**Kick-off: rolling tool cabinet for trade workshops**

Vehicle and plant mechanics need a cabinet that keeps their hand tools sorted and locked, rolls to the job and serves there as a bench. We plan to sell 2,000 a year. The works cost should stay under €450, because the trade buyers compare us on price first.

**Space.** It parks in a bay 1,300 mm wide, including whatever it is pushed by. Body, drawer pulls and lock together may be at most 510 mm deep. The work surface must lie 800 to 1,050 mm above the floor. Empty, it may weigh 125 kg.

**Storage.** We want at least eleven drawers. One must take tools 800 mm long, two must take items 110 mm tall, and the rest hand tools 45 mm thick. With a drawer open, at least 80% of its length must be clear of the front. A drawer up to 400 mm wide carries 20 kg, one up to 700 mm wide 25 kg, and a wider one 30 kg. The busiest drawers open 20 times a day for ten years.

**Use.** The top carries 150 kg. One person must be able to roll the fully loaded cabinet over flat concrete with a push of 300 N; the place they hold must also stand a 500 N lift. It must stay put while someone works on it. With any one drawer fully open at its rated load and the others empty, it must not tip.

**Security.** One key locks every drawer. A drawer that was left open must latch when it is pushed shut after locking. A locked drawer must hold against a pull of 250 N.

**Environment.** Indoors, with oil, wet floors and grinding dust.

Processes, suppliers and layout are open.

**Design reasoning**

**What the cabinet has to carry**

I start with the loads. If I reach 110 kg empty, 300 kg in the drawers and 150 kg on top, the floor sees 560 kg. On a level floor that is 140 kg a wheel. On an uneven one a wheel can lift, and the two on the other diagonal then briefly carry up to 280 kg each, so the casters need a high rating. The other hard case is tipping: a 30 kg drawer hangs far out in front of a cabinet that is only 510 mm deep at most.

**Eleven drawers in one body**

The simplest layout is one column of full-width drawers. With the surface at its 1,050 mm limit, on 155 mm high casters, I get about 789 mm of opening. If the tools stay below the rims, each drawer needs about 18 mm on top of their height for its floor, liner and gaps. Two deep drawers at 128 mm leave 533 mm, which is eight shallow ones at 63 mm. That makes ten, so the column loses. I put one full-width drawer across the top for the long tools, and below it two banks, each with five shallow drawers and a deep one. That gives thirteen drawers with the surface at 917 mm. The openings are 965, 598.5 and 339.5 mm wide.

Two-member slides are cheaper, but a 400 mm one travels about 300 mm and would clear only 68% of a 410 mm drawer. I buy self-closing three-member ball slides, 45 x 400 mm, rated 45 kg a pair, with 390 mm of stroke. I choose balls over plain runners for the ten years of daily use. A 450 mm slide would take the depth to about 513 mm over the lock, which is too much. With 400 mm slides the body is 460 mm deep.

**A body that is its own frame**

A frame of 25 x 25 x 1.5 mm tube along all edges needs 9.2 m, or 10 kg, plus its own cutting and welding, and the panels still have to be folded. With this cost target I do without it. The folded sheet does the work: each side runs round into a 51 mm front post, the top folds down into a 50 mm lock rail and the bottom into a 52 mm sill.

The body is DC01, 1.2 mm, and the drawer pans are 0.8 mm. One gauge up on both, 1.5 and 1.0 mm, adds 4.4 m² x 0.3 mm and 4.3 m² x 0.2 mm of steel, about 17 kg. That takes 110 kg past the 125 kg limit.

The slides hook into slotted walls. The outer walls stand over the caster rails. The two divider skins stand 129.5 mm right of centre and carry 135 kg between them, so half of that, about 675 N, lands on the sill between rails 818 mm apart. That is 124 Nm. With its 16 mm return and an equal strip of floor, the sill has about 1,420 mm³ of section modulus, so it sees 87 MPa.

Three 50 x 15 mm hat sections stiffen the top. I estimate 4 mm of sag under 1,500 N in the middle, and they hang 6.8 mm above the lock's rod.

**Rolling and standing**

With a rolling lever of 3 mm for rubber on concrete, 125 mm wheels need 5,490 N x 3 / 62.5 = 264 N of push; 75 mm wheels would need 439 N. I buy 125 x 50 mm casters rated 250 kg: two rigid ones on the left, and two braked swivels on the right, under the handle, where the push also steers. They bolt to 2 mm S235 rails. The rails' floors are welded to sill, posts and back, so that the base's corners are closed.

The handle is a 22 x 1.5 mm tube. A 500 N lift puts 250 N on each end, 77 mm from the middle of the section behind it: 19 Nm. The bare side would yield, so a 2 mm channel runs from bottom to top behind each end, at about 31 MPa.

**One key, thirteen drawers**

Thirteen locks would cost too much, and they would need a common key. Instead, a slotted bar runs down the back behind each bank, and each drawer has a barbed catch that reaches through a window in it or, at the lowest drawer, under its foot. The full-width drawer has one catch for each bar. I could have the key lift the bars and hold them up, but then a drawer shut after locking would hit a fixed edge. So the bars fall to lock. A quarter turn swings a crank of 12 mm throw, and bars and cross bar, 1.7 kg together, drop 12 mm and stand 6 mm deep in front of each barb. They are free to rise, and a 40 degree ramp on the catch lifts them. With a friction of 0.3 that takes 16.7 N x tan 57° = 26 N, before friction in the guides.

A drawer resting 2 to 13 mm ajar has its catch under the bars. With plain slides it could stay there while the key is turned, hold the bars up and leave the others unlocked. So the slides are self-closing, at a higher price, and draw each drawer in from 25 mm.

**Making it**

Body pieces run at 2,000 to 6,000 a year. That does not pay for large dies, so they are laser cut and folded. Slotted walls, lock bars and guides repeat the same openings and go to a turret punch. The shallow pans and fronts run at 10,000 of each size and are blanked from coil. The deep and top ones, at 2,000, keep the same sections but are laser cut. The 28,000 catches come from a progressive die, and the 30,000 floor stiffeners are roll formed.

The pulls are extruded 6063, anodised, with 15 mm of finger room in front of the drawer front. Body and drawers are powder coated after welding. The lock's sliding pieces are zinc plated, because powder on both faces would take about 0.16 mm of the 0.6 mm play and then rub off in use. I buy slides, casters, lock cylinder, fasteners and the rubber mat.

**Putting it together**

The caster rails, with their weld nuts, go under the bottom. Then come the back with its studs, the sides, the base's corner welds, the inner walls, the divider, the cross rail and the top. After coating, the casters are bolted on. Each lock bar goes in through the open front, lying in its guide, and swings up onto the studs. Cross bar, crank rod and cylinder follow, then slides, drawers, handle and mat.

**Check against the brief**

- Bay width: met, 1,147 mm with the handle.
- Depth: met, 463 mm over the lock's bezel. A swivel that is turned forward puts its pedal about 75 mm in front of the body, so the user has to park with the swivels trailing sideways.
- Work surface: met, 917 mm.
- Mass: met, 110 kg.
- Drawer count: met, thirteen.
- Long tools: met, about 936 mm clear.
- Tall items: met, 124 mm from liner to rim in both deep drawers.
- Hand tools: met, 53 mm in the shallow drawers.
- Drawer access: met, 90% clear of the pulls above.
- Drawer loads: to be tested. The slides have margin; I estimate 120 MPa in the narrow pans, which are the worst.
- Ten years of use: to be tested, 50,000 cycles at 250 days a year.
- 150 kg on top: to be tested.
- Push of 300 N: to be tested; 264 N by the sum above.
- Handle strength: to be tested.
- Staying put: to be tested, with both brakes on.
- Tipping: met with the load spread evenly in the drawer; heaped against its front, 30 kg would use up the margin. With the swivels turned back, the tipping line lies 150 mm in front of mid-depth. The cabinet holds with 110 x 9.81 x 0.150 = 162 Nm. The 30 kg load takes 73 Nm, and the drawer's own 7 kg or so, moved 390 mm, takes 27 Nm. About 60 Nm remain.
- One key for all drawers: not yet met; a drawer pushed only partly shut after locking may stop on its ramp and unlock the others.
- Latching after locking: to be tested.
- 250 N pull on a locked drawer: to be tested. The catch's foot sees about 197 MPa, and I expect first yield near 300 N.
- Oil, water and dust: to be tested on coated samples, and the dust also on running slides and the lock.
- Works cost: not costed.

Two weak spots have to go. There is no interlock, so a second loaded drawer can tip the cabinet; a label must say to open one at a time and to load from the bottom up, but a label holds no drawer shut. The cabinet needs an interlock across both banks and the top drawer that lets only one out at a time; its room and cost are still to be worked out. A drawer pushed only partly shut after locking can stop with its catch under the lock bars, and the others may not be locked until it is pushed home. The pull of the self-closing slides has to be tested with a full drawer and the key already turned, when it must also lift the fallen bars: 26 N, plus the friction in the guides. That test settles how strong their springs must be.

Two more points stay open. A hard floor step at full load may leave a small local yield in a caster rail, so the rail needs a thicker or ribbed floor, still to be worked out. If a wheel lifts at full load, two casters briefly take up to 280 kg each, above their 250 kg rating, so I have to change to casters rated for at least 280 kg.

I have yet to put the interlock into the model that follows, and I won't release it until that is in, the casters and their rails are changed, and the slides' springs have passed their test.

design.py (build123d, millimetres) builds the pieces and their assembly, and ends with product, the parts list, where each made piece names the folder of its shop programs. Its other words: bodies: what moves as one, the first standing still; joins: how the copies of a body hold; joints: a tree, each at 0 in the pose drawn; holds_by: the pair that keeps a setting, or hand, or load; flexible: thin and springy; stops: copies that meet at the end of a range; followers: pushed along until they touch; rolls: how it runs on the floor; order: each copy with the way it comes from, and how far; show: about six seconds of the product at work; along: threaded on before the wire is fixed; carries: the load of its use; yearly: how many are made in a year; spec: the ratings, loads, sizes and flows of such a product; turn: leaves its place by turning. Part 1 of 2:

FILE: design.py
"""Rolling tool cabinet: a welded steel body on casters, with thirteen drawers under one lock."""

from collections import Counter
from math import radians, tan

from build123d import *


# Sheet; every bend has an inside radius of one thickness
T = 1.2  # body
THIN = 0.8  # drawer pans
FRONT_T = 1.5  # drawer fronts
THICK = 2  # caster rails, handle stiffeners, catches and lock bars
FLANGE = 16  # returns and laps for spot welds
RELIEF = 3  # flanges end this far short of a corner
COAT = 0.1  # room for the powder coat
PLAY = 0.6  # between cut, folded and coated pieces

# Body; heights count from its underside
WIDTH, HEIGHT = 1067, 758
DEPTH = 460
LIP = 14
POST, SILL, LOCK_RAIL = 51, 52, 50
CROSS_Z, CROSS_H = 564, 26
CENTRE_X, CENTRE_W = 129.5, 27
FRONT, BACK = -DEPTH / 2, DEPTH / 2 - 2 * T  # outer face of the frame, inner face of the back
INSIDE = WIDTH / 2 - T
OPENING = WIDTH / 2 - POST
WALL_L = BACK - FRONT - T
MID = BACK - WALL_L / 2
HAT_W, BEARING_H = 40, 12  # stiffeners of back and drawers
TOP_HAT_W, TOP_HAT_H, TOP_HAT_Y = 50, 15, (-110, 0, 110)  # they sag clear of the lock's rod
MAT_W, MAT_D = 1058, 450
MAT_T, MAT_R = 3, 3
STUD_PITCH, STUD_W, STUD_H = 14, 11, 1  # the mat's fine texture as diamond studs

# Drawers; the origin of each is level with the top of its pull, midway along the walls
PITCH, GAP = 71, 7
TOP_ROW, TOP_FRONT, DEEP_ROW = 702, 103, 204
SHALLOW_ROWS = [DEEP_ROW + k * PITCH for k in range(5, 0, -1)]
BANK_ROWS = [*SHALLOW_ROWS, DEEP_ROW]
ROWS = [TOP_ROW, *BANK_ROWS]
BANKS = {"Top": (-OPENING, OPENING), "Wide": (-OPENING, CENTRE_X - CENTRE_W / 2), "Narrow": (CENTRE_X + CENTRE_W / 2, OPENING)}
BANK_X = {bank: (left + right) / 2 for bank, (left, right) in BANKS.items()}
BANK_W = {bank: right - left for bank, (left, right) in BANKS.items()}
SIZES = {  # bank, height over the pull, rows
    "Top": ("Top", TOP_FRONT, [TOP_ROW]),
    "Wide": ("Wide", PITCH - GAP, SHALLOW_ROWS),
    "Wide deep": ("Wide", 2 * PITCH - GAP, [DEEP_ROW]),
    "Narrow": ("Narrow", PITCH - GAP, SHALLOW_ROWS),
    "Narrow deep": ("Narrow", 2 * PITCH - GAP, [DEEP_ROW]),
}
DRAWERS = [(size, bank, row) for size, (bank, _, rows) in SIZES.items() for row in rows]
FRONT_GAP, PULL_GAP = 6.5, 3  # to the frame, at each end
PAN_L, PAN_DROP, PAN_RISE, RIM = 410, 5, 3, 7
NOSE = -212  # the joint between pan and front
TAIL = NOSE + PAN_L
FLOOR_Z = sorted({row + PAN_RISE - height for _, height, rows in SIZES.values() for row in rows})
RIB_H, RIB_FLANGE, RIB_END = 7, 12, 20  # floor stiffeners
RIB_X = {"Top": (-240, 0, 240), "Wide": (-95, 95), "Narrow": ()}
LINER_T = 2
PULL_H, PULL_D, PULL_WALL, PULL_SEAM, PULL_BULGE = 26, 18, 1.5, 11, 1.3
PULL_LEG, STAKE_D, STAKE_Z, STAKE_END = 14, 4, -10, 40
STAKE_H = 0.8

# Three-member bayonet ball slide 45 x 400, as it sits in the standard side space of 12.7 to 13.5
SLIDE_H, SLIDE_L, SLIDE_W, SLIDE_Z = 45, 400, 13.2, -35
SLIDE_Y = NOSE + 8
STROKE, BUMPER, STOP = 390, 6, 4
CLOSER_L, CLOSER_H = 70, 16  # case of the self-closing spring, at the rear of the outer rail
HOOK_PITCH, HOOK_SEAT, HOOK_H, HOOK_L, HOOK_GAP, BARB = 288, 24, 12, 8, 2 * COAT, 0.8
SLOT_L, SLOT_H = HOOK_SEAT + PLAY, HOOK_H + PLAY
PAN_W = {bank: width + 2 * T - 2 * SLIDE_W for bank, width in BANK_W.items()}

# Lock; the cylinder takes the standard double-D hole, 19 with 16 across the flats
LOCK_Z, BEZEL_D, BEZEL_H = 732, 22, 3
LOCK_D, LOCK_FLATS, LOCK_L, CORE_D, DRIVE_L = 19, 16, 20, 12, 16
CLIP_D, CLIP_T, CLIP_BOW = 15, 0.8, 0.2
ROD_D, ROD_R, ROD_FLAT, THROW, RAMP, PIN_L = 6, 9, 18, 12, 40, 20
ROD_START, ROD_END, PIN_Y = FRONT + LOCK_L + 4, BACK - 2, 184
RAMP_L = THROW / tan(radians(RAMP))
KEY_D, KEY_BORE, KEY_L = 9.6, 6.4, 14

# Catches, from the rear edge of a pan's floor: a tongue with an upright barb and a ramp behind it
CATCH_W, CATCH_FOOT, TONGUE_W, CATCH_L = 24, 30, 14, 28
NECK_H, BARB_Y, BARB_H = 4.5, 16, 13
CATCH_X = {"Top": (BANK_X["Wide"], BANK_X["Narrow"]), "Wide": (0,), "Narrow": (0,)}

# Lock bars, drawn lifted; they fall by the crank's throw, and the upper edge of each window drops in front of a barb
WINDOW_W, WINDOW_H, WINDOW_TOP = 24, 26, BARB_H + THROW / 2
GUIDE_W, GUIDE_H, GUIDE_FLANGE, SIDE_PLAY = 46, 20, 18, 1
BAR_X = CATCH_X["Top"]
BAR_W, BAR_Y = GUIDE_W - 2 * (T + SIDE_PLAY), BACK - GUIDE_H + T + PLAY
BAR_FOOT, BAR_TOP, SHELF_Z = FLOOR_Z[0] + WINDOW_TOP, 714, 719
BAR_SCREW_Z, BAR_SCREW_PITCH, CLINCH_D = 706, 16, 5.4
GUIDE_TOP = 685  # the cross bar rests here when locked
BOLT_D, BOLT_PITCH, BOLT_Z = 5, 63, (150, 390, 630)  # M5 clinch studs, which take the guides once the body is coated

# Handle
HANDLE_D, HANDLE_Z, HANDLE_SPAN, HANDLE_OUT, HANDLE_R = 22, 696, 280, 66, 33
HANDLE_WALL = 1.5
PLATE_W, PLATE_H, PLATE_T, SCREW_PITCH = 50, 84, 3, 56
STIFFENER_LEG = 25

# Casters 125 x 50 on the standard 102 x 114 plate with holes at 67 x 92
CASTER_H, CASTER_X, CASTER_Y = 155, 462, 168
WHEEL_D, WHEEL_W, HUB_D, AXLE_D, TRAIL = 125, 50, 70, 12, 36
CASTER_PLATE, CASTER_HOLES, CASTER_T = (102, 114), (67, 92), 3
FORK_W, FORK_TOP, FORK_END, RACE_D, KINGPIN_D = 60, 137, 20, 66, 16
PIVOT, PEDAL_L, PEDAL_SWING, RELEASE_X = Vector(49, 0, 124), 87, 12, 36
AXLE = Vector(TRAIL, 0, WHEEL_D / 2)
RAIL_IN, RAIL_L = CASTER_PLATE[0] / 2 + THICK, 442  # the rail's inner web, and its length
SEAT_L = WALL_L - PLAY  # the rail's floor reaches sill, post and back, less a root gap for the weld at each end
RETURN_X = CASTER_X - RAIL_IN - RELIEF  # the returns of sill and back end short of the rails

# Fasteners by thread size
WELD_NUTS = {6: (10, 18.5, 7), 8: (13, 22.5, 10)}  # ISO 21670: flats, flange, height
BUTTON_SCREWS = {4: (7.6, 2.2, 2.5, 8), 6: (10.5, 3.3, 4, 16)}  # ISO 7380: head, its height, key, length
WASHER_D, WASHER_T = {6: 11.8, 8: 14.8}, {6: 1.6, 8: 2}  # DIN 127 B

UP = (Align.CENTER, Align.CENTER, Align.MIN)
DOWN = (Align.CENTER, Align.CENTER, Align.MAX)


def folded(plane, points, start, end, t=T):
    """Sheet folded along a middle line in a plane, and running from start to end along the third axis."""
    along = Vector(*map(abs, plane.z_dir))
    with BuildPart() as sheet:
        with BuildSketch(Plane(along * start, plane.x_dir, plane.z_dir)):
            with BuildLine():
                FilletPolyline(points, radius=1.5 * t)
            trace(line_width=t)
        extrude(amount=end - start, dir=along)
    return sheet.part


def channel(width, legs, t=T):
    """Middle line of a channel whose back lies on the first axis."""
    x = (width - t) / 2
    return [(-x, legs), (-x, t / 2), (x, t / 2), (x, legs)]


def hat(width, height, flange=FLANGE, t=T):
    """Middle line of a hat section that hangs from the first axis by its flanges."""
    half = [((width - t) / 2, t / 2 - height), ((width - t) / 2, -t / 2), (width / 2 - t + flange, -t / 2)]
    return [(-x, y) for x, y in reversed(half)] + half


def block(x, y, height):
    """A block between two x and two y, centred in z."""
    return Pos(sum(x) / 2, sum(y) / 2) * Box(abs(x[1] - x[0]), abs(y[1] - y[0]), height, mode=Mode.PRIVATE)


def return_reliefs(y):
    """The slits at both ends of a return that is shorter than its wall."""
    return [Pos(k * (RETURN_X + T / 2), y) * Box(T, 4 * T, 3 * T, align=UP, mode=Mode.PRIVATE) for k in (-1, 1)]


# ---- Body


def make_side(hand):
    """hand: -1 for the left side, 1 for the right one, which takes the handle."""
    x, y, post = hand * (WIDTH - T) / 2, (DEPTH - T) / 2, hand * (OPENING + T / 2)
    with BuildPart() as side:
        add(folded(Plane.XY, [(x - hand * 20, y), (x, y), (x, -y), (post, -y), (post, FRONT + FLANGE)], 0, HEIGHT + LIP))
        with BuildSketch(Plane.XZ):  # the post slopes from the lip down to the top
            Polygon((0, HEIGHT - T), (hand * (OPENING + 2 * T), HEIGHT - T), (hand * (INSIDE - T), HEIGHT + LIP), (0, HEIGHT + LIP), align=None)
        extrude(amount=DEPTH, dir=(0, -1, 0), mode=Mode.SUBTRACT)
        if hand > 0:
            with BuildSketch(Plane.YZ), Locations((0, HANDLE_Z)), GridLocations(HANDLE_SPAN, SCREW_PITCH, 2, 2):
                Circle(7 / 2)
            extrude(amount=WIDTH, mode=Mode.SUBTRACT)
    return side.part


def make_back():
    y, half = BACK + T / 2, INSIDE - T
    with BuildPart() as back:
        add(folded(Plane.YZ, [(y, HEIGHT + LIP), (y, T / 2), (BACK + T - FLANGE, T / 2)], -RETURN_X, RETURN_X))
        with Locations([(k * (RETURN_X + half) / 2, y) for k in (-1, 1)]):
            Box(half - RETURN_X, T, HEIGHT + LIP, align=UP)
        add(return_reliefs(y), mode=Mode.SUBTRACT)
        add(paired_holes([(x, z) for x in BAR_X for z in BOLT_Z], BOLT_PITCH, BOLT_D), mode=Mode.SUBTRACT)
    return back.part


def make_top():
    z, face, rail = HEIGHT - T / 2, FRONT + T / 2, HEIGHT - LOCK_RAIL + T / 2
    x, y, lip = INSIDE - T / 2, BACK - T / 2, HEIGHT + LIP
    with BuildPart() as top:
        add(folded(Plane.XZ, [(-x, lip), (-x, z), (x, z), (x, lip)], FRONT + RELIEF, BACK - RELIEF))
        add(folded(Plane.YZ, [(0, z), (y, z), (y, lip)], RELIEF - INSIDE, INSIDE - RELIEF))
        add(folded(Plane.YZ, [(0, z), (face, z), (face, rail), (FRONT + FLANGE, rail)], -OPENING, OPENING))
        with BuildSketch(Plane.XZ), Locations((0, LOCK_Z)):
            Circle(LOCK_D / 2 + 2 * COAT)
            Rectangle(2 * LOCK_D, LOCK_FLATS + 4 * COAT, mode=Mode.INTERSECT)
        extrude(amount=DEPTH, mode=Mode.SUBTRACT)
    return top.part


def make_bottom():
    z, face = SILL - T / 2, FRONT + T / 2
    x, y, foot, lip = INSIDE - T / 2, BACK - T / 2, SILL - FLANGE, SILL + FLANGE
    with BuildPart() as bottom:
        add(folded(Plane.XZ, [(-x, lip), (-x, z), (x, z), (x, lip)], FRONT + FLANGE + T, BACK - RELIEF))
        add(folded(Plane.YZ, [(0, z), (y, z), (y, foot)], RELIEF - INSIDE, INSIDE - RELIEF))
        add(folded(Plane.YZ, [(0, z), (face, z), (face, 0)], -OPENING, OPENING))
        with Locations((0, face)):
            Box(2 * RETURN_X, T, 2 * T, align=UP, mode=Mode.SUBTRACT)
        add(folded(Plane.YZ, [(face, SILL / 2), (face, T / 2), (FRONT + FLANGE, T / 2)], -RETURN_X, RETURN_X))
        add(return_reliefs(face), mode=Mode.SUBTRACT)
    return bottom.part


def make_caster_rail():
    """The inner web carries the bottom and runs on to tabs on sill and back; the outer web laps the side."""
    inner, outer, y = THICK / 2 - RAIL_IN, INSIDE - CASTER_X - THICK / 2, (WALL_L - THICK) / 2
    top, floor, tip, lap = -THICK / 2, THICK / 2 + T - SILL, -RAIL_IN - FLANGE, -FLANGE - RELIEF
    with BuildPart() as rail:
        add(folded(Plane.XZ, [(tip, top), (inner, top), (inner, floor), (outer, floor), (outer, lap)], -RAIL_L / 2, RAIL_L / 2, THICK))
        add(folded(Plane.XY, [(tip, -y), (inner, -y), (inner, y), (tip, y)], T - SILL + 2 * RELIEF, lap, THICK))
        with Locations(((inner + outer) / 2, 0, floor)):  # the floor runs on over the casters' plates, to its end welds
            Box(outer - inner - 3 * THICK, SEAT_L, THICK)
        with Locations((OPENING + T / 2 - CASTER_X, 0, floor)), GridLocations(0, WALL_L, 1, 2):  # room for the post's return
            Box(RELIEF, 2 * FLANGE, THICK, mode=Mode.SUBTRACT)
        with GridLocations(0, 2 * CASTER_Y, 1, 2), GridLocations(*CASTER_HOLES, 2, 2):
            Hole(9 / 2)
    return rail.part


def slotted_wall(top, flange, rows):
    with BuildPart() as wall:
        add(folded(Plane.XY, channel(WALL_L, flange), SILL, top))
        with BuildSketch(Plane.XZ), Locations([(0, row + SLIDE_Z) for row in rows]), GridLocations(HOOK_PITCH, 0, 2, 1):
            Rectangle(SLOT_L, SLOT_H)
        extrude(amount=-T, mode=Mode.SUBTRACT)
    return wall.part


def make_inner_wall():
    return slotted_wall(HEIGHT - T, FLANGE, ROWS)


def make_divider():
    with BuildPart() as divider:
        add(slotted_wall(CROSS_Z, (CENTRE_W - RELIEF) / 2, BANK_ROWS))
        with Locations(Plane.XZ * Pos(Y=(SILL + CROSS_Z) / 2)), GridLocations(WALL_L, CROSS_Z - SILL, 2, 2):
            Box(2 * RELIEF, 2 * RELIEF, CENTRE_W, mode=Mode.SUBTRACT)  # the corners clear the centre post's tabs
    return divider.part


def tabbed_channel(length, width):
    """A member of the front frame along x, with a tab at each end that laps its neighbour."""
    with BuildPart() as member:
        add(folded(Plane.ZY, channel(width, FLANGE), RELIEF - length / 2, length / 2 - RELIEF))
        add(folded(Plane.XY, channel(length, FLANGE), RELIEF - width / 2, width / 2 - RELIEF))  # tabs
    return member.part


def make_centre_post():
    return tabbed_channel(CROSS_Z - SILL, CENTRE_W)


def make_cross_rail():
    return tabbed_channel(2 * OPENING, CROSS_H)


def make_top_stiffener():
    return folded(Plane.YZ, hat(TOP_HAT_W, TOP_HAT_H), -OPENING, OPENING)


def make_back_stiffener():
    with BuildPart() as stiffener:
        add(folded(Plane.XY, hat(HAT_W, BEARING_H), SILL + RELIEF, HEIGHT - 2 * RELIEF))
        with BuildSketch(Plane.XZ), Locations((0, LOCK_Z)):  # bearing of the crank rod
            Circle((ROD_D + PLAY) / 2)
        extrude(amount=BEARING_H, mode=Mode.SUBTRACT)
    return stiffener.part


def make_mat():
    """Roll matting, embossed with staggered rows of diamond studs."""
    with BuildPart() as mat:
        with BuildSketch():
            RectangleRounded(MAT_W, MAT_D, MAT_R)
        extrude(amount=MAT_T)
    with BuildPart() as stud:
        with BuildSketch(Plane.XY.offset(MAT_T)):
            RegularPolygon(STUD_W / 2, 4)
        extrude(amount=STUD_H, taper=45)
    grid = GridLocations(STUD_PITCH, 2 * STUD_PITCH, int(MAT_W / STUD_PITCH - 0.5), int(MAT_D / STUD_PITCH / 2))
    places = [Pos(k * STUD_PITCH / 4, k * STUD_PITCH / 2) * place for k in (-1, 1) for place in grid]
    foot, *facets = stud.faces().sort_by(Axis.Z)
    *rest, field = mat.faces().sort_by(Axis.Z)
    skin = [Face(field.outer_wire(), [place * foot.wire() for place in places]), *[place * facet for place in places for facet in facets]]
    return Solid(Shell(rest + skin))


def make_handle_stiffener():
    """A channel inside the side, behind each plate of the handle; it leads the handle's moment to top and bottom."""
    with BuildPart() as stiffener:
        add(folded(Plane.XY, channel(PLATE_W, STIFFENER_LEG, THICK), SILL + FLANGE + RELIEF, HEIGHT - T - RELIEF, THICK))
        with BuildSketch(Plane.XZ), Locations((0, HANDLE_Z)), GridLocations(0, SCREW_PITCH, 1, 2):
            Circle(7 / 2)
        extrude(amount=-THICK, mode=Mode.SUBTRACT)
    return stiffener.part


def make_handle():
    y = HANDLE_SPAN / 2
    with BuildPart() as handle:
        with BuildLine():
            FilletPolyline((0, -y), (HANDLE_OUT, -y), (HANDLE_OUT, y), (0, y), radius=HANDLE_R)
        with BuildSketch(Plane.YZ), Locations((-y, 0)):
            Circle(HANDLE_D / 2)
            Circle(HANDLE_D / 2 - HANDLE_WALL, mode=Mode.SUBTRACT)
        sweep()
    return handle.part


def make_handle_plate():
    with BuildPart() as plate:
        with BuildSketch(Plane.YZ):
            RectangleRounded(PLATE_W, PLATE_H, 12)
            Circle(4 / 2, mode=Mode.SUBTRACT)  # vents the tube
            with GridLocations(0, SCREW_PITCH, 1, 2):
                Circle(6.6 / 2, mode=Mode.SUBTRACT)
        extrude(amount=PLATE_T)
    return plate.part


# ---- Drawers


def make_pan(size):
    bank, height, _ = SIZES[size]
    half, floor = PAN_W[bank] / 2, PAN_RISE - height
    x, z, rim = half - THIN / 2, floor + THIN / 2, -PAN_DROP - THIN / 2
    nose, tail, edge = NOSE + THIN / 2, TAIL - THIN / 2, RIM - THIN / 2
    lap, lap_top, inset = tail + THIN + COAT, -PULL_LEG - 1, half - FLANGE - RELIEF
    with BuildPart() as pan:
        add(folded(Plane.XZ, [(-x - edge, rim), (-x, rim), (-x, z), (x, z), (x, rim), (x + edge, rim)], NOSE + RELIEF, TAIL - RELIEF, THIN))
        add(folded(Plane.YZ, [(0, z), (tail, z), (tail, rim), (tail + edge, rim)], RELIEF - half, half - RELIEF, THIN))
        add(folded(Plane.YZ, [(0, z), (nose, z), (nose, lap_top)], -inset, inset, THIN))  # laps the front; the pull's leg covers its edge
        for hand in (-1, 1):  # tabs, spot welded to the front and to the pan's own back
            side, tip = hand * x, hand * (half - FLANGE)
            add(folded(Plane.XY, [(tip, nose), (side, nose), (side, lap), (tip, lap)], floor + RELIEF, lap_top, THIN))
        with BuildSketch(Plane.YZ), Locations((0, SLIDE_Z)), GridLocations(HOOK_PITCH, 0, 2, 1):
            Rectangle(SLOT_L, SLOT_H)
        extrude(amount=half, both=True, mode=Mode.SUBTRACT)
    return pan.part


def stakes(bank):
    return Locations([(hand * (BANK_W[bank] / 2 - STAKE_END), STAKE_Z) for hand in (-1, 1)])


def make_front(size):
    bank, height, _ = SIZES[size]
    half, y, lip = BANK_W[bank] / 2 - FRONT_GAP, NOSE - FRONT_T / 2, NOSE - FLANGE
    top, foot = -PULL_WALL - FRONT_T / 2, FRONT_T / 2 - height
    with BuildPart() as front:
        add(folded(Plane.YZ, [(lip, top), (y, top), (y, foot), (lip, foot)], -half, half, FRONT_T))
        chamfer(front.edges().filter_by(Axis.Z).group_by(Axis.Y)[0], 2)  # blunt corners
        with BuildSketch(Plane.XZ.offset(-NOSE)), stakes(bank):
            Circle(STAKE_D / 2)
        extrude(amount=FRONT_T, mode=Mode.SUBTRACT)
    return front.part


def pull_section():
    """A rear leg, a roof, and a face with two ribs whose ledge reaches under the front's top flange."""
    leg, face = NOSE + COAT, NOSE - PULL_D
    inner, ledge = face + PULL_WALL, -PULL_WALL - FRONT_T - PLAY
    with BuildSketch() as section:
        with BuildLine():
            Polyline((face, 0), (leg + PULL_WALL, 0), (leg + PULL_WALL, -PULL_LEG), (leg, -PULL_LEG), (leg, -PULL_WALL),
                     (inner, -PULL_WALL), (inner, ledge), (inner + 2.5, ledge), (inner + 2.5, ledge - PULL_WALL),
                     (inner, ledge - PULL_WALL), (inner, -PULL_H), (face, -PULL_H))
            SagittaArc((face, -PULL_H), (face, -PULL_SEAM), PULL_BULGE)
            SagittaArc((face, -PULL_SEAM), (face, 0), PULL_BULGE)
        make_face()
        fillet(section.vertices(), 0.4)
    return section.sketch


def make_pull(bank, staked=True):
    with BuildPart() as pull:
        with BuildSketch(Plane.YZ):
            add(pull_section())
        extrude(amount=BANK_W[bank] / 2 - PULL_GAP, both=True)
        if staked:  # the rear leg is dimpled into two holes of the front
            for y, mode in ((NOSE + COAT, Mode.ADD), (NOSE + COAT + PULL_WALL, Mode.SUBTRACT)):
                with BuildSketch(Plane.XZ.offset(-y)), stakes(bank):
                    Circle(STAKE_D / 2)
                extrude(amount=STAKE_H, mode=mode)
    return pull.part


def make_floor_stiffener():
    return folded(Plane.XZ, hat(HAT_W, RIB_H, RIB_FLANGE, THIN), NOSE + RIB_END, TAIL - RIB_END, THIN)


def make_catch():
    """Its foot laps the underside of the floor. The ramp lifts a locked bar, so that a drawer shut afterwards latches."""
    x, z, peak = (TONGUE_W - THICK) / 2, -THICK / 2, BARB_Y + THICK
    with BuildPart() as catch:
        add(folded(Plane.XZ, [(-TONGUE_W / 2, z), (x, z), (x, BARB_H)], THICK, CATCH_L, THICK))
        with BuildSketch(Plane.YZ):
            Polygon((0, NECK_H), (BARB_Y, NECK_H), (BARB_Y, BARB_H), (0, BARB_H), align=None)
            Polygon((peak, BARB_H), (CATCH_L, NECK_H), (CATCH_L, BARB_H), align=None)
        extrude(amount=TONGUE_W, mode=Mode.SUBTRACT)
        with BuildSketch(), Locations((TONGUE_W / 2 - 2 * THICK, -CATCH_FOOT)):
            Rectangle(CATCH_W, CATCH_FOOT + 3 * THICK, align=(Align.MAX, Align.MIN))
        extrude(amount=-THICK)
    return catch.part


def make_liner(bank):
    with BuildPart() as liner:
        with BuildSketch():
            RectangleRounded(PAN_W[bank] - 2 * RELIEF - 1, PAN_L - 2 * RELIEF, 5)
        extrude(amount=LINER_T)
    return liner.part

# ---- Lock


def windowed(section, top, t):
    """The lowest catch passes under its foot."""
    with BuildPart() as bar:
        add(folded(Plane.XY, section, BAR_FOOT, top, t))
        with BuildSketch(Plane.XZ), Locations([(0, floor + WINDOW_TOP - WINDOW_H / 2) for floor in FLOOR_Z[1:]]):
            Rectangle(WINDOW_W, WINDOW_H)
        extrude(amount=GUIDE_H, both=True, mode=Mode.SUBTRACT)
    return bar.part


def paired_holes(places, pitch, d):
    with BuildPart() as holes:
        with BuildSketch(Plane.XZ), Locations(places), GridLocations(pitch, 0, 2, 1):
            Circle(d / 2)
        extrude(amount=DEPTH, both=True)
    return holes.part

def make_lock_guide():
    with BuildPart() as guide:
        add(windowed(hat(GUIDE_W, GUIDE_H, GUIDE_FLANGE), GUIDE_TOP, T))
        add(paired_holes([(0, z) for z in BOLT_Z], BOLT_PITCH, BOLT_D + 2 * PLAY), mode=Mode.SUBTRACT)
    return guide.part


def make_lock_bar():
    with BuildPart() as bar:
        add(windowed(channel(BAR_W, BACK - PLAY - BAR_Y, THICK), BAR_TOP, THICK))
        add(paired_holes([(0, BAR_SCREW_Z)], BAR_SCREW_PITCH, CLINCH_D), mode=Mode.SUBTRACT)
    return bar.part


def make_cross_bar():
    """It hangs on the crank by the upper edge of a window, and is free to rise off it."""
    y, edge = BAR_Y - T / 2, LOCK_Z + THROW + ROD_D / 2
    with BuildPart() as bar:
        add(folded(Plane.YZ, [(y, GUIDE_TOP + THROW), (y, SHELF_Z), (PIN_Y, SHELF_Z), (PIN_Y, edge + ROD_D)], BAR_X[0] - GUIDE_W / 2, BAR_X[1] + GUIDE_W / 2))
        add(paired_holes([(x, BAR_SCREW_Z) for x in BAR_X], BAR_SCREW_PITCH, 4.5), mode=Mode.SUBTRACT)
        with BuildSketch(Plane.XZ), Locations((THROW / 2, edge)):
            Rectangle(THROW + 2 * ROD_D, THROW + 1.5 * ROD_D, align=(Align.CENTER, Align.MAX))
        extrude(amount=-DEPTH, mode=Mode.SUBTRACT)
    return bar.part


def make_crank_rod():
    near, far, neck = PIN_Y - PIN_L / 2, PIN_Y + PIN_L / 2, ROD_START + ROD_FLAT + 1.2 * ROD_D
    with BuildPart() as rod:
        with BuildLine():
            FilletPolyline((0, neck), (0, near - RAMP_L), (-THROW, near), (-THROW, far), (0, far + RAMP_L), (0, ROD_END), radius=ROD_R)
        with BuildSketch(Plane.XZ.offset(-neck)) as stock:
            Circle(ROD_D / 2)
        sweep()
        with BuildSketch(Plane.XZ.offset(-ROD_START - ROD_FLAT)) as blade:  # the flat that the lock drives
            Rectangle(0.4 * ROD_D, 1.96 * ROD_D)
        extrude(amount=ROD_FLAT)
        loft([blade.sketch.face(), stock.sketch.face()])
    return rod.part


# ---- Bought units


def make_lock_body():
    with BuildPart() as body:
        Cylinder(LOCK_D / 2, LOCK_L, align=DOWN)
        Box(LOCK_D, LOCK_FLATS, 2 * LOCK_L, mode=Mode.INTERSECT)
        Cylinder(BEZEL_D / 2, BEZEL_H, align=UP)
        fillet(body.edges().sort_by(Axis.Z)[-1], 2)
        Hole(CORE_D / 2 + 0.05)
        with BuildSketch(Plane.XY.offset(-T)):  # groove for the clip, with room for its bow and the coat
            Circle(LOCK_D)
            Circle(CLIP_D / 2, mode=Mode.SUBTRACT)
        extrude(amount=-CLIP_T - 2 * COAT - CLIP_BOW, mode=Mode.SUBTRACT)
    return body.part


def make_lock_clip():  # a bowed spring, pressed flat behind the lock rail
    with BuildPart() as clip:
        with BuildSketch():
            RectangleRounded(30, 26, 6)
            Circle(CLIP_D / 2, mode=Mode.SUBTRACT)
            Rectangle(CLIP_D, CLIP_D - 1, align=(Align.MAX, Align.CENTER), mode=Mode.SUBTRACT)
        extrude(amount=-CLIP_T)
    return clip.part


def make_lock_core():
    with BuildPart() as core:
        with Locations((0, 0, -LOCK_L)):
            Cylinder(CORE_D / 2, LOCK_L + BEZEL_H, align=UP)
            Cylinder(LOCK_FLATS / 2 - 0.5, DRIVE_L, align=DOWN)
        with BuildSketch(Plane.XY.offset(BEZEL_H)):  # tubular keyway
            Circle(KEY_D / 2 + 0.2)
            Circle(KEY_BORE / 2 - 0.2, mode=Mode.SUBTRACT)
            with Locations((0, 3.8)):
                Rectangle(1.6, 3.4)
        extrude(amount=-8, mode=Mode.SUBTRACT)
        with BuildSketch(Plane.XY.offset(FRONT - ROD_START + PLAY)):  # socket for the rod's flat
            Rectangle(1.96 * ROD_D + PLAY, 0.4 * ROD_D + PLAY)
        extrude(amount=-DRIVE_L, mode=Mode.SUBTRACT)
    return core.part


def make_key():  # the spare, which lies in the top drawer
    with BuildPart() as key:
        with BuildSketch(), Locations((0, 10)):
            RectangleRounded(28, 20, 6)
        extrude(amount=KEY_D / 2, both=True)
        fillet(key.edges(), 1.5)
        with Locations((0, 14)):
            Hole(2.5)
        with BuildSketch(Plane.XZ):
            Circle(KEY_D / 2)
            with Locations((KEY_D / 2, 0)):
                Rectangle(1.2, 1.4)
            Circle(KEY_BORE / 2, mode=Mode.SUBTRACT)
        extrude(amount=KEY_L)
    return key.part


def slide_hooks(sheet):
    """Two bayonet hooks that reach through a sheet at x < 0, and a tab that snaps in behind each; a closing drawer seats them."""
    root, under = HOOK_SEAT / 2, -sheet - HOOK_GAP
    with BuildPart() as hooks:
        with BuildSketch(), GridLocations(0, HOOK_PITCH, 1, 2):
            Polygon((0, root), (0, root - 4), (under - T, root - 2), (under - T, root + HOOK_L), (under, root + HOOK_L), (under, root), align=None)
            Polygon((0, -root), (-BARB, -root), (0, 6 - root), align=None)
        extrude(amount=HOOK_H / 2, both=True)
    return hooks.part


def make_outer_rail():
    end, z = SLIDE_Y + SLIDE_L, (SLIDE_H - T) / 2
    with BuildPart() as rail:
        add(folded(Plane.XZ, [(10.5, z - 4), (10.5, z), (T / 2, z), (T / 2, -z), (10.5, -z), (10.5, 4 - z)], SLIDE_Y, end))
        add(block((T, 11), (end - BUMPER, end), 30))  # bumper
        add(block((T, 10), (end - CLOSER_L, end), CLOSER_H))  # the self-closing spring's case
        add(block((T, 2.3), (SLIDE_Y, SLIDE_Y + STOP), 10))
        add(slide_hooks(T))
    return rail.part


def make_middle_rail():
    lug = SLIDE_Y + STOP + STROKE / 2
    with BuildPart() as rail:
        with BuildSketch(Plane.XZ.offset(-SLIDE_Y)):
            with Locations((6.1, 0)):
                RectangleRounded(7.4, SLIDE_H - 2 * T - 0.2, 1.5)
            with Locations((7.7, 0)):
                Rectangle(8, 24.2, mode=Mode.SUBTRACT)
                RectangleRounded(T + 0.2, 34, 0.5, mode=Mode.SUBTRACT)
                Rectangle(4, 27, mode=Mode.SUBTRACT)
        extrude(amount=BUMPER - SLIDE_L)
        add(block((2, 4), (SLIDE_Y + SLIDE_L - CLOSER_L - 1, SLIDE_Y + SLIDE_L), CLOSER_H + 2), mode=Mode.SUBTRACT)  # clears the spring's case
        add(block((1.4, 2.5), (lug, lug + STOP), 10))
        add(block((3.6, 6), (SLIDE_Y, SLIDE_Y + STOP), 10))
    return rail.part


def make_inner_rail():
    lever = SLIDE_Y + STOP + STROKE / 2
    with BuildPart() as rail:
        add(folded(Plane.XZ, [(7.1 - x, z) for z, x in hat(24, SLIDE_W - 7.1, 5.7)], SLIDE_Y + STOP, SLIDE_Y + SLIDE_L - BUMPER))
        add(block((5.2, SLIDE_W), (lever, lever + 40), 8))  # release lever
        add(Pos(SLIDE_W, 0) * Rot(Z=180) * slide_hooks(THIN))
    return rail.part


def caster_plate():
    with BuildPart() as plate:
        with BuildSketch(Plane.XY.offset(CASTER_H)):
            RectangleRounded(*CASTER_PLATE, 8)
            with GridLocations(*CASTER_HOLES, 2, 2):
                Circle(9 / 2, mode=Mode.SUBTRACT)
        extrude(amount=-CASTER_T)
    return plate.part


def fork_legs(left, right, top, axle_x, heel):
    """Two cheeks that taper from the fork's crown to the axle bolt."""
    foot = AXLE.Z - FORK_END
    with BuildPart() as legs:
        with BuildSketch(Plane.XZ.offset(FORK_W / 2)) as cheek:
            Polygon((left, top), (left, top - 8), (axle_x - heel, foot), (axle_x + 17, foot), (right, top - 8), (right, top), align=None)
            fillet(cheek.vertices().group_by(Axis.Y)[0], FORK_END)
        extrude(amount=-CASTER_T)
        with BuildSketch(Plane.XZ), Locations((axle_x, AXLE.Z)):
            Circle(AXLE_D / 2)
        extrude(amount=FORK_W / 2)
        with BuildSketch(Plane.XZ.offset(FORK_W / 2)), Locations((axle_x, AXLE.Z)):
            Circle(8)
        extrude(amount=4)
        fillet(legs.edges().sort_by(Axis.Y)[0], 3)
        mirror(about=Plane.XZ)
    return legs.part


def make_rigid_fork():
    top = CASTER_H - CASTER_T
    with BuildPart() as fork:
        with BuildSketch(Plane.XZ.offset(FORK_W / 2)):  # stiffening emboss
            Polygon((-24, top), (-21, AXLE.Z + 10), (0, AXLE.Z + 20), (21, AXLE.Z + 10), (24, top), align=None)
        extrude(amount=3, taper=45)
        mirror(about=Plane.XZ)
        add(fork_legs(-48, 48, top, 0, heel=17))
        add(caster_plate())
    return fork.part


def make_swivel_plate():
    with BuildPart() as plate:
        add(caster_plate())
        with Locations((0, 0, FORK_TOP)):
            Cylinder(RACE_D / 2, CASTER_H - FORK_TOP, align=UP)
            fillet(plate.edges().sort_by(Axis.Z)[0], 5)
            Cylinder(KINGPIN_D / 2, CASTER_T + 0.1, align=DOWN)
        with Locations((0, 0, FORK_TOP - CASTER_T - 0.1)):
            Cylinder(KINGPIN_D, CASTER_T, align=DOWN)
    return plate.part


def make_swivel_fork():
    left, right = -RACE_D / 2, PIVOT.X + 12
    with BuildPart() as fork:
        add(Pos(Z=FORK_TOP - CASTER_T / 2) * block((left, right), (-FORK_W / 2, FORK_W / 2), CASTER_T))
        Cylinder(KINGPIN_D / 2 + 0.1, CASTER_H, align=UP, mode=Mode.SUBTRACT)
        add(fork_legs(left, right, FORK_TOP, TRAIL, heel=13))
        with BuildSketch(Plane.XZ.offset(FORK_W / 2)), Locations((PIVOT.X, PIVOT.Z)):  # rivets of the pedal
            Circle(3)
        rivet = extrude(amount=3.5)
        mirror(rivet, about=Plane.XZ)
    return fork.part


def make_pedal():
    """Drawn about its pivot; the shoe meets the tread at the end of the swing."""
    shoe = (AXLE - PIVOT + Vector(WHEEL_D / 2 + 5, 0, 0).rotate(Axis.Y, -56)).rotate(Axis.Y, -PEDAL_SWING)
    with BuildPart() as pedal:
        with BuildSketch(Plane.XZ) as side:
            Polygon((-11, -9), (14, -9), (18, 0), (PEDAL_L, 0), (PEDAL_L, 7), (45, 10), (-11, 9), align=None)
            fillet(side.vertices(), 3)
            with Locations((shoe.X, shoe.Z)):
                Circle(5)
            with Locations((RELEASE_X, 0)):
                Circle(4.1, mode=Mode.SUBTRACT)
        extrude(amount=FORK_W / 2 + 2.5, both=True)
        with BuildSketch():
            RectangleRounded(2 * PEDAL_L, FORK_W + 5, 14)
        extrude(amount=20, both=True, mode=Mode.INTERSECT)
        Box(2 * 18, FORK_W + 0.4, 40, mode=Mode.SUBTRACT)
    return pedal.part


def make_brake_release():
    with BuildPart() as lever:
        with BuildSketch(Plane.XZ):
            Circle(4)
            Polygon((-3, 0), (11, -15), (14, -13), (3, 0), align=None)
        extrude(amount=FORK_W / 2 - 2, both=True)
    return lever.part


def make_hub():
    with BuildPart() as hub:
        with BuildSketch():
            with Locations((AXLE_D / 2 + 0.1, 0)):
                Rectangle((HUB_D - AXLE_D) / 2 - 0.1, WHEEL_W, align=(Align.MIN, Align.CENTER))
                Rectangle(6, FORK_W - 2 * CASTER_T - 0.4, align=(Align.MIN, Align.CENTER))
            with Locations((HUB_D / 2 - 6, 0)), GridLocations(0, WHEEL_W, 1, 2):
                Circle(2, mode=Mode.SUBTRACT)
        revolve(axis=Axis.Y)
    return hub.part


def make_tyre():
    with BuildPart() as tyre:
        with BuildSketch() as section:
            with Locations((HUB_D / 2, 0)):
                Rectangle((WHEEL_D - HUB_D) / 2, WHEEL_W, align=(Align.MIN, Align.CENTER))
            fillet(section.vertices().group_by(Axis.X)[-1], 16)
        revolve(axis=Axis.Y)
    return tyre.part


def make_weld_nut(d):
    flats, flange, height = WELD_NUTS[d]
    with BuildPart() as nut:
        with BuildSketch():
            RegularPolygon(flats / 2, 6, major_radius=False)
        extrude(amount=height)
        Cylinder(flange / 2, 1, align=UP)
        Hole(d / 2)
    return nut.part


def make_caster_bolt():
    with BuildPart() as bolt:
        with BuildSketch():
            RegularPolygon(13 / 2, 6, major_radius=False)
        extrude(amount=5.3)
        Cylinder(8 / 2, 16, align=DOWN)
    return bolt.part


def make_spring_washer(d):  # pressed flat
    with BuildPart() as washer:
        Cylinder(WASHER_D[d] / 2, WASHER_T[d], align=UP)
        Hole(d / 2 + 0.1)
    return washer.part


def make_button_screw(d):
    head, height, key, length = BUTTON_SCREWS[d]
    with BuildPart() as screw:
        Cylinder(head / 2, height, align=UP)
        fillet(screw.edges().sort_by(Axis.Z)[-1], 0.85 * height)
        Cylinder(d / 2, length, align=DOWN)
        with BuildSketch(Plane.XY.offset(height)):
            RegularPolygon(key / 2, 6, major_radius=False)
        extrude(amount=-d / 3, mode=Mode.SUBTRACT)
    return screw.part


def make_clinch_nut():
    with BuildPart() as nut:
        Cylinder(7.9 / 2, 2, align=UP)
        Cylinder(CLINCH_D / 2, 0.9, align=DOWN)
        Hole(4 / 2)
    return nut.part


def make_guide_stud():
    with BuildPart() as stud:
        Cylinder(BOLT_D / 2, 10, align=UP)
        chamfer(stud.edges().sort_by(Axis.Z)[-1], 0.6)
    return stud.part


def make_guide_nut():
    with BuildPart() as nut:
        with BuildSketch():
            RegularPolygon(8 / 2, 6, major_radius=False)
        extrude(amount=4.7)
        Cylinder(7.5 / 2, 6.2, align=UP)
        Hole(BOLT_D / 2)
    return nut.part


# ---- Places

BODY = Pos(0, 0, CASTER_H)
LOCK = BODY * Pos(0, FRONT, LOCK_Z) * Rot(X=90)
HANDLE = BODY * Pos(WIDTH / 2, 0, HANDLE_Z)
PLATES = [HANDLE * Pos(Y=k * HANDLE_SPAN / 2) for k in (-1, 1)]
SCREWS = [plate * Pos(Z=k * SCREW_PITCH / 2) * Rot(Y=90) for plate in PLATES for k in (-1, 1)]
STUDS = [BODY * Pos(x + k * BOLT_PITCH / 2, BACK, z) * Rot(X=90) for x in BAR_X for z in BOLT_Z for k in (-1, 1)]
BAR_SCREWS = [BODY * Pos(x + k * BAR_SCREW_PITCH / 2, BAR_Y, BAR_SCREW_Z) * Rot(X=90) for x in BAR_X for k in (-1, 1)]
RIGIDS = [Pos(-CASTER_X, MID + k * CASTER_Y) for k in (-1, 1)]
SWIVELS = [Pos(CASTER_X, MID + k * CASTER_Y) for k in (-1, 1)]
WHEELS = [place * Pos(Z=AXLE.Z) for place in RIGIDS] + [place * Pos(AXLE) for place in SWIVELS]
PEDALS = [place * Pos(PIVOT) for place in SWIVELS]
BOLTS = [BODY * place * hole for place in RIGIDS + SWIVELS for hole in GridLocations(*CASTER_HOLES, 2, 2)]
SEATS = [(size, bank, BODY * Pos(BANK_X[bank], MID, row)) for size, bank, row in DRAWERS]
SLIDES = [seat * Pos(Z=SLIDE_Z) * Rot(Y=turn) * Pos(X=-BANK_W[bank] / 2 - T) for _, bank, seat in SEATS for turn in (0, 180)]
FLOORS = [(bank, seat * Pos(Z=PAN_RISE - SIZES[size][1])) for size, bank, seat in SEATS]


def of_size(make, wanted):
    piece = make(wanted)
    return [seat * piece for size, _, seat in SEATS if size == wanted]


def pulls(wanted):
    pull = make_pull(wanted)
    return [seat * pull for _, bank, seat in SEATS if bank == wanted]


def liners(wanted):
    liner = make_liner(wanted)
    return [floor * Pos(0, NOSE + PAN_L / 2, THIN) * liner for bank, floor in FLOORS if bank == wanted]


if __name__ == "__main__":
    caster_rail, inner_wall, divider, top_stiffener = make_caster_rail(), make_inner_wall(), make_divider(), make_top_stiffener()
    lock_guide, lock_bar, catch, floor_stiffener = make_lock_guide(), make_lock_bar(), make_catch(), make_floor_stiffener()
    guide_stud, guide_nut, bar_screw, bar_nut = make_guide_stud(), make_guide_nut(), make_button_screw(4), make_clinch_nut()
    outer_rail, middle_rail, inner_rail = make_outer_rail(), make_middle_rail(), make_inner_rail()
    handle_plate, handle_screw, handle_washer, handle_nut = make_handle_plate(), make_button_screw(6), make_spring_washer(6), make_weld_nut(6)
    rigid_fork, swivel_plate, swivel_fork, hub, tyre = make_rigid_fork(), make_swivel_plate(), make_swivel_fork(), make_hub(), make_tyre()
    pedal, brake_release, handle_stiffener = make_pedal(), make_brake_release(), make_handle_stiffener()
    caster_bolt, caster_washer, caster_nut = make_caster_bolt(), make_spring_washer(8), make_weld_nut(8)
    assembly = Compound(children=[
        BODY * make_bottom(),  # Bottom-1
        BODY * make_back(),  # Back-1
        BODY * make_side(-1),  # Left side-1
        BODY * make_side(1),  # Right side-1
        BODY * make_top(),  # Top-1
        *[BODY * Pos(k * CASTER_X, MID, SILL - T) * Rot(Z=90 - 90 * k) * caster_rail for k in (-1, 1)],  # Caster rail
        *[BODY * Pos(k * (OPENING + T), MID) * Rot(Z=-90 * k) * inner_wall for k in (-1, 1)],  # Inner wall
        *[BODY * Pos(CENTRE_X + k * (CENTRE_W / 2 - T), MID) * Rot(Z=90 * k) * divider for k in (-1, 1)],  # Divider
        BODY * Pos(CENTRE_X, FRONT, (SILL + CROSS_Z) / 2) * Rot(Y=90) * make_centre_post(),  # Centre post-1
        BODY * Pos(0, FRONT, CROSS_Z + CROSS_H / 2) * make_cross_rail(),  # Cross rail-1
        *[BODY * Pos(0, y, HEIGHT - T) * top_stiffener for y in TOP_HAT_Y],  # Top stiffener
        BODY * Pos(0, BACK) * make_back_stiffener(),  # Back stiffener-1
        *[BODY * Pos(INSIDE, k * HANDLE_SPAN / 2) * Rot(Z=90) * handle_stiffener for k in (-1, 1)],  # Handle stiffener
        BODY * Pos(0, MID, HEIGHT) * make_mat(),  # Mat-1
        *[BODY * Pos(x, BACK) * lock_guide for x in BAR_X],  # Lock guide
        *[place * Pos(Z=-T) * guide_stud for place in STUDS],  # Guide stud
        *[place * Pos(Z=T) * guide_nut for place in STUDS],  # Guide nut
        *[BODY * Pos(x, BAR_Y) * lock_bar for x in BAR_X],  # Lock bar
        BODY * make_cross_bar(),  # Cross bar-1
        *[place * Pos(Z=T) * bar_screw for place in BAR_SCREWS],  # Bar screw
        *[place * Pos(Z=-THICK) * Rot(X=180) * bar_nut for place in BAR_SCREWS],  # Bar nut
        BODY * Pos(Z=LOCK_Z) * Rot(Y=90) * make_crank_rod(),  # Crank rod-1
        LOCK * make_lock_body(),  # Lock body-1
        LOCK * make_lock_core(),  # Lock core-1
        LOCK * Pos(Z=-T) * make_lock_clip(),  # Lock clip-1
        FLOORS[0][1] * Pos(0, NOSE + 70, THIN + LINER_T + KEY_D / 2) * make_key(),  # Key-1
        *of_size(make_pan, "Top"),  # Top pan
        *of_size(make_pan, "Wide"),  # Wide pan
        *of_size(make_pan, "Wide deep"),  # Wide deep pan
        *of_size(make_pan, "Narrow"),  # Narrow pan
        *of_size(make_pan, "Narrow deep"),  # Narrow deep pan
        *of_size(make_front, "Top"),  # Top front
        *of_size(make_front, "Wide"),  # Wide front
        *of_size(make_front, "Wide deep"),  # Wide deep front
        *of_size(make_front, "Narrow"),  # Narrow front
        *of_size(make_front, "Narrow deep"),  # Narrow deep front
        *pulls("Top"),  # Top pull
        *pulls("Wide"),  # Wide pull
        *pulls("Narrow"),  # Narrow pull
        *liners("Top"),  # Top liner
        *liners("Wide"),  # Wide liner
        *liners("Narrow"),  # Narrow liner
        *[floor * Pos(X=x) * floor_stiffener for bank, floor in FLOORS for x in RIB_X[bank]],  # Floor stiffener
        *[floor * Pos(x, TAIL) * catch for bank, floor in FLOORS for x in CATCH_X[bank]],  # Catch
        *[place * outer_rail for place in SLIDES],  # Outer rail
        *[place * middle_rail for place in SLIDES],  # Middle rail
        *[place * inner_rail for place in SLIDES],  # Inner rail
        HANDLE * Pos(X=PLATE_T) * make_handle(),  # Handle-1
        *[place * handle_plate for place in PLATES],  # Handle plate
        *[place * Pos(Z=PLATE_T) * handle_washer for place in SCREWS],  # Handle washer
        *[place * Pos(Z=PLATE_T + WASHER_T[6]) * handle_screw for place in SCREWS],  # Handle screw
        *[place * Pos(Z=-T - THICK) * Rot(X=180) * handle_nut for place in SCREWS],  # Handle nut
        *[place * rigid_fork for place in RIGIDS],  # Rigid fork
        *[place * swivel_plate for place in SWIVELS],  # Swivel plate
        *[place * swivel_fork for place in SWIVELS],  # Swivel fork
        *[place * pedal for place in PEDALS],  # Pedal
        *[place * Pos(X=RELEASE_X) * brake_release for place in PEDALS],  # Brake release
        *[place * hub for place in WHEELS[:2]],  # Rigid hub
        *[place * tyre for place in WHEELS[:2]],  # Rigid tyre
        *[place * hub for place in WHEELS[2:]],  # Swivel hub
        *[place * tyre for place in WHEELS[2:]],  # Swivel tyre
        *[place * Pos(Z=THICK) * caster_nut for place in BOLTS],  # Caster nut
        *[place * Pos(Z=-CASTER_T - WASHER_T[8]) * caster_washer for place in BOLTS],  # Caster washer
        *[place * Pos(Z=-CASTER_T - WASHER_T[8]) * Rot(X=180) * caster_bolt for place in BOLTS],  # Caster bolt
    ])


# ---- Product

RED, ZINC, DC01, S235 = "#dc1418 paint", "zinc steel", "steel DC01", "mild steel S235"
SLIDE = "three-member ball slide 45 x 400, bayonet mount, 45 kg a pair, self-closing from 25 mm, with release lever"
CYLINDER = "tubular tool-chest lock 19 x 20 with a slotted driver for a lock rod, quarter turn between its own stops, clip mounted"
RIGID = "rigid plate caster 125 x 50, 250 kg"
SWIVEL = "swivel plate caster 125 x 50 with brake, 250 kg"
RATED = {"Top": 300, "Wide": 250, "Narrow": 200}  # newtons in a drawer
counted = Counter()


def copies(piece, count, first=1):
    return [f"{piece}-{first + k}" for k in range(count)]


def next_copies(piece, count=1):
    counted[piece] += count
    return copies(piece, count, counted[piece] - count + 1)


def made(names, material, finish, **more):
    return {name: {"folder": name.lower().replace(" ", "_"), "material": material, "finish": finish, **more} for name in names}


def put(names, way, travel):
    return {"put": names, "from": way, "travel": travel}


def group(name, first, *steps):
    return {"group": name, "steps": [{"put": [first]}, *[step for step in steps if step["put"]]]}

def opened(n, stroke):
    return {f"{joint} {n}": stroke / 2 for joint in ("left runner", "right runner", "drawer")}


bodies, joins, joints, stops, drawer_steps = {}, [], [], [], []

for n, (size, bank, seat) in enumerate(SEATS, 1):
    drawer, runners = f"drawer {n}", (f"left runner {n}", f"right runner {n}")
    pan, front, pull, liner = (next_copies(piece)[0] for piece in (f"{size} pan", f"{size} front", f"{bank} pull", f"{bank} liner"))
    ribs, catches = next_copies("Floor stiffener", len(RIB_X[bank])), next_copies("Catch", len(CATCH_X[bank]))
    outer, middle, inner = (next_copies(f"{member} rail", 2) for member in ("Outer", "Middle", "Inner"))
    walls = ("Divider-2" if bank == "Narrow" else "Inner wall-1", "Divider-1" if bank == "Wide" else "Inner wall-2")
    keys = ["Key-1"] if bank == "Top" else []
    bodies[drawer] = [pan, front, pull, liner, *ribs, *catches, *inner, *keys]
    joins += [[piece, pan, "weld"] for piece in (front, *ribs, *catches)]  # spot welds
    joins += [[pull, front, "stake"], [liner, pan, "rests"]]
    joins += [[rail, pan, "snap"] for rail in inner] + [[rail, wall, "snap"] for rail, wall in zip(outer, walls)]
    slide = {"type": "slide", "at": seat.position, "axis": [0, -1, 0], "range": [0, STROKE / 2]}
    for runner, fixed, moving in zip(runners, outer, middle):
        bodies[runner] = [moving]
        joints += [{"name": runner, "on": "frame", "moves": runner, **slide, "after": {drawer: STROKE / 2}, "holds_by": [fixed, moving]}]  # by the drag of its cages
        stops += [{"joint": runner, "at": at, "between": [moving, fixed]} for at in slide["range"]]
    # The stroke ends at the release levers
    joints += [{"name": drawer, "on": runners[0], "moves": drawer, **slide, "holds_by": [outer[0], inner[0]]}]  # the self-closing spring
    stops += [{"joint": drawer, "at": 0, "between": [inner[0], outer[0]]}, {"joint": drawer, "at": STROKE / 2, "between": [inner[0], middle[0]]}]
    drawer_steps += [  # a drawer is powder coated between its last weld and its pull
        group(drawer, pan, put([front], [0, -1, 0], 30), put(ribs, [0, 0, -1], 30), put(catches, [0, 1, 0], 30),
              put([pull], [1, 0, 0], BANK_W[bank]),
              put([liner], [0, 0, 1], 150), put(keys, [0, 0, 1], 150),
              *[{"put": [rail], "path": [[0, HOOK_L + 1, 0], [20 * k, 0, 0]]} for rail, k in zip(inner, (-1, 1))]),
        put([f"@{drawer}"], [0, -1, 0], DEPTH)]

casters = [[f"{piece}-{n}" for piece in pieces] for pieces in (
    ("Rigid fork", "Rigid hub", "Rigid tyre"),
    ("Swivel plate", "Swivel fork", "Pedal", "Brake release", "Swivel hub", "Swivel tyre")) for n in (1, 2)]
for n, (swivel, pivot) in enumerate(zip(SWIVELS, PEDALS), 1):
    bodies |= {f"fork {n}": [f"Swivel fork-{n}"], f"pedal {n}": [f"Pedal-{n}"], f"release {n}": [f"Brake release-{n}"]}
    joints += [{"name": f"swivel {n}", "type": "hinge", "on": "frame", "moves": f"fork {n}", "at": swivel.position, "axis": [0, 0, 1]},
               {"name": f"brake {n}", "type": "hinge", "on": f"fork {n}", "moves": f"pedal {n}", "at": pivot.position, "axis": [0, 1, 0],
                "range": [0, PEDAL_SWING], "holds_by": [f"Swivel fork-{n}", f"Pedal-{n}"]},  # an over-centre spring inside the caster holds it
               {"name": f"release {n}", "type": "hinge", "on": f"pedal {n}", "moves": f"release {n}", "at": pivot.position + (RELEASE_X, 0, 0),
                "axis": [0, 1, 0], "range": [0, 15], "holds_by": [f"Pedal-{n}", f"Brake release-{n}"]}]
    stops += [{"joint": f"brake {n}", "at": PEDAL_SWING, "between": [f"Pedal-{n}", f"Swivel tyre-{n}"]}]
for n, (caster, wheel, fork) in enumerate(zip(casters, WHEELS, ("frame", "frame", "fork 1", "fork 2")), 1):
    bodies[f"wheel {n}"] = caster[-2:]
    joints += [{"name": f"wheel {n}", "type": "hinge", "on": fork, "moves": f"wheel {n}", "at": wheel.position, "axis": [0, 1, 0]}]

spot_welds = {
    "Bottom-1": ["Back-1"],
    "Back-1": ["Back stiffener-1", "Left side-1", "Right side-1"],
    "Top-1": ["Back-1", "Left side-1", "Right side-1", *copies("Top stiffener", len(TOP_HAT_Y))],
    "Right side-1": copies("Handle stiffener", 2),
}
corner_welds = {  # spot welded on their laps, then MIG welded to close the corners of the base; beads underneath are dressed flush
    "Bottom-1": ["Left side-1", "Right side-1",  # the sill's ends: a fillet on top, along the post's return, and a bead across the seam's foot
                 *copies("Caster rail", 2)],  # from below, the front end of the rail's floor to the sill
    "Back-1": copies("Caster rail", 2),  # from below, the rear end of the rail's floor
}
projection_welds = {
    "Handle stiffener-1": copies("Handle nut", 2),
    "Handle stiffener-2": copies("Handle nut", 2, 3),
    "Caster rail-1": copies("Caster nut", 8),
    "Caster rail-2": copies("Caster nut", 8, 9),
}
mig_welds = {
    "Left side-1": ["Caster rail-1"],  # from below, along the side's lower edge and across the post's foot
    "Right side-1": ["Caster rail-2"],
    "Inner wall-1": ["Left side-1", "Bottom-1", "Back-1"],
    "Inner wall-2": ["Right side-1", "Bottom-1", "Back-1"],
    "Divider-1": ["Centre post-1", "Bottom-1", "Back-1"],
    "Divider-2": ["Centre post-1", "Bottom-1", "Back-1"],
    "Centre post-1": ["Bottom-1"],
    "Cross rail-1": ["Left side-1", "Right side-1", "Centre post-1"],
    "Handle-1": copies("Handle plate", 2),
}
studs, guide_nuts = copies("Guide stud", len(STUDS)), copies("Guide nut", len(STUDS))
clinched = {"Back-1": studs, "Lock bar-1": copies("Bar nut", 2), "Lock bar-2": copies("Bar nut", 2, 3)}

product = {
    "name": "Rolling tool cabinet, thirteen drawers",
    "yearly": 2000,
    "pieces": {
        **made(["Bottom", "Back", "Left side", "Right side", "Top", "Inner wall", "Divider", "Centre post", "Cross rail",
                "Top stiffener", "Back stiffener", "Floor stiffener"], DC01, RED),
        **made([f"{size} pan" for size in SIZES], DC01, RED),
        **made([f"{size} front" for size in SIZES], S235, RED),
        **made(["Caster rail", "Catch", "Handle", "Handle plate", "Handle stiffener"], S235, RED),
        **made([f"{bank} pull" for bank in BANKS], "aluminium 6063-T6", "aluminium", set=True),
        **made([f"{bank} liner" for bank in BANKS], "foam", "black foam"),
        **made(["Cross bar", "Lock guide"], DC01, ZINC),
        **made(["Lock bar"], S235, ZINC),
        **made(["Crank rod"], "structural steel S355", ZINC),
        "Mat": {"bought": f"diamond-pattern rubber matting {MAT_T} mm, cut from the roll to {MAT_W} x {MAT_D}", "material": "rubber", "finish": "black rubber"},
        "Outer rail": {"bought": SLIDE, "material": "steel", "finish": ZINC, "grams": 180},
        "Middle rail": {"bought": SLIDE, "material": "steel", "finish": ZINC, "grams": 150},
        "Inner rail": {"bought": SLIDE, "material": "steel", "finish": ZINC, "grams": 100},
        "Lock body": {"bought": CYLINDER, "material": "zinc", "finish": "chrome"},
        "Lock core": {"bought": CYLINDER, "material": "zinc", "finish": "chrome"},
        "Lock clip": {"bought": "spring retaining clip for a 19 mm cam lock", "material": "spring steel", "finish": "blackened steel", "flexible": True},
        "Key": {"bought": "tubular key with a plastic-capped bow", "material": "steel", "finish": "chrome", "grams": 12},
        "Rigid fork": {"bought": RIGID, "material": "steel", "finish": ZINC},
        "Rigid hub": {"bought": RIGID, "material": "steel", "finish": ZINC, "grams": 250},
        "Rigid tyre": {"bought": RIGID, "material": "rubber", "finish": "black rubber"},
        "Swivel plate": {"bought": SWIVEL, "material": "steel", "finish": ZINC, "grams": 420},
        "Swivel fork": {"bought": SWIVEL, "material": "steel", "finish": ZINC},
        "Swivel hub": {"bought": SWIVEL, "material": "steel", "finish": ZINC, "grams": 250},
        "Swivel tyre": {"bought": SWIVEL, "material": "rubber", "finish": "black rubber"},
        "Pedal": {"bought": SWIVEL, "material": "steel", "finish": "black paint", "grams": 90},
        "Brake release": {"bought": SWIVEL, "material": "PA6", "finish": "#8c1420 plastic"},
        **{name: {"bought": f"flanged weld nut ISO 21670 M{d}", "material": "steel", "finish": RED,
                  "threads": [{"male": False, "d": d, "pitch": pitch, "from": [0, 0, 0], "to": [0, 0, WELD_NUTS[d][2]]}]}
           for name, d, pitch in (("Caster nut", 8, 1.25), ("Handle nut", 6, 1))},
        "Caster washer": {"bought": "spring lock washer DIN 127 B8", "material": "spring steel", "finish": ZINC},
        "Handle washer": {"bought": "spring lock washer DIN 127 B6", "material": "spring steel", "finish": ZINC},
        "Caster bolt": {"bought": "ISO4017 M8x16"},
        "Handle screw": {"bought": "ISO7380 M6x16", "finish": ZINC},
        "Guide stud": {"bought": "STUD M5x10"},
        "Guide nut": {"bought": "ISO7040 M5"},
        "Bar screw": {"bought": "ISO7380 M4x8", "finish": ZINC},
        "Bar nut": {"bought": "CLINCH M4"},
    },
    "bodies": {"frame": [], "crank": ["Lock core-1", "Crank rod-1"], "bars": ["Cross bar-1", *copies("Lock bar", 2), *copies("Bar screw", 4), *copies("Bar nut", 4)], **bodies},
    "joins": [*[[piece, other, "weld"] for welds in (spot_welds, corner_welds, projection_welds, mig_welds) for piece, others in welds.items() for other in others],
              *[[piece, sheet, "press"] for sheet, pieces in clinched.items() for piece in pieces],
              ["Lock clip-1", "Lock body-1", "clamp"], ["Mat-1", "Top-1", "rests"], ["Key-1", "Top liner-1", "rests"], *joins],
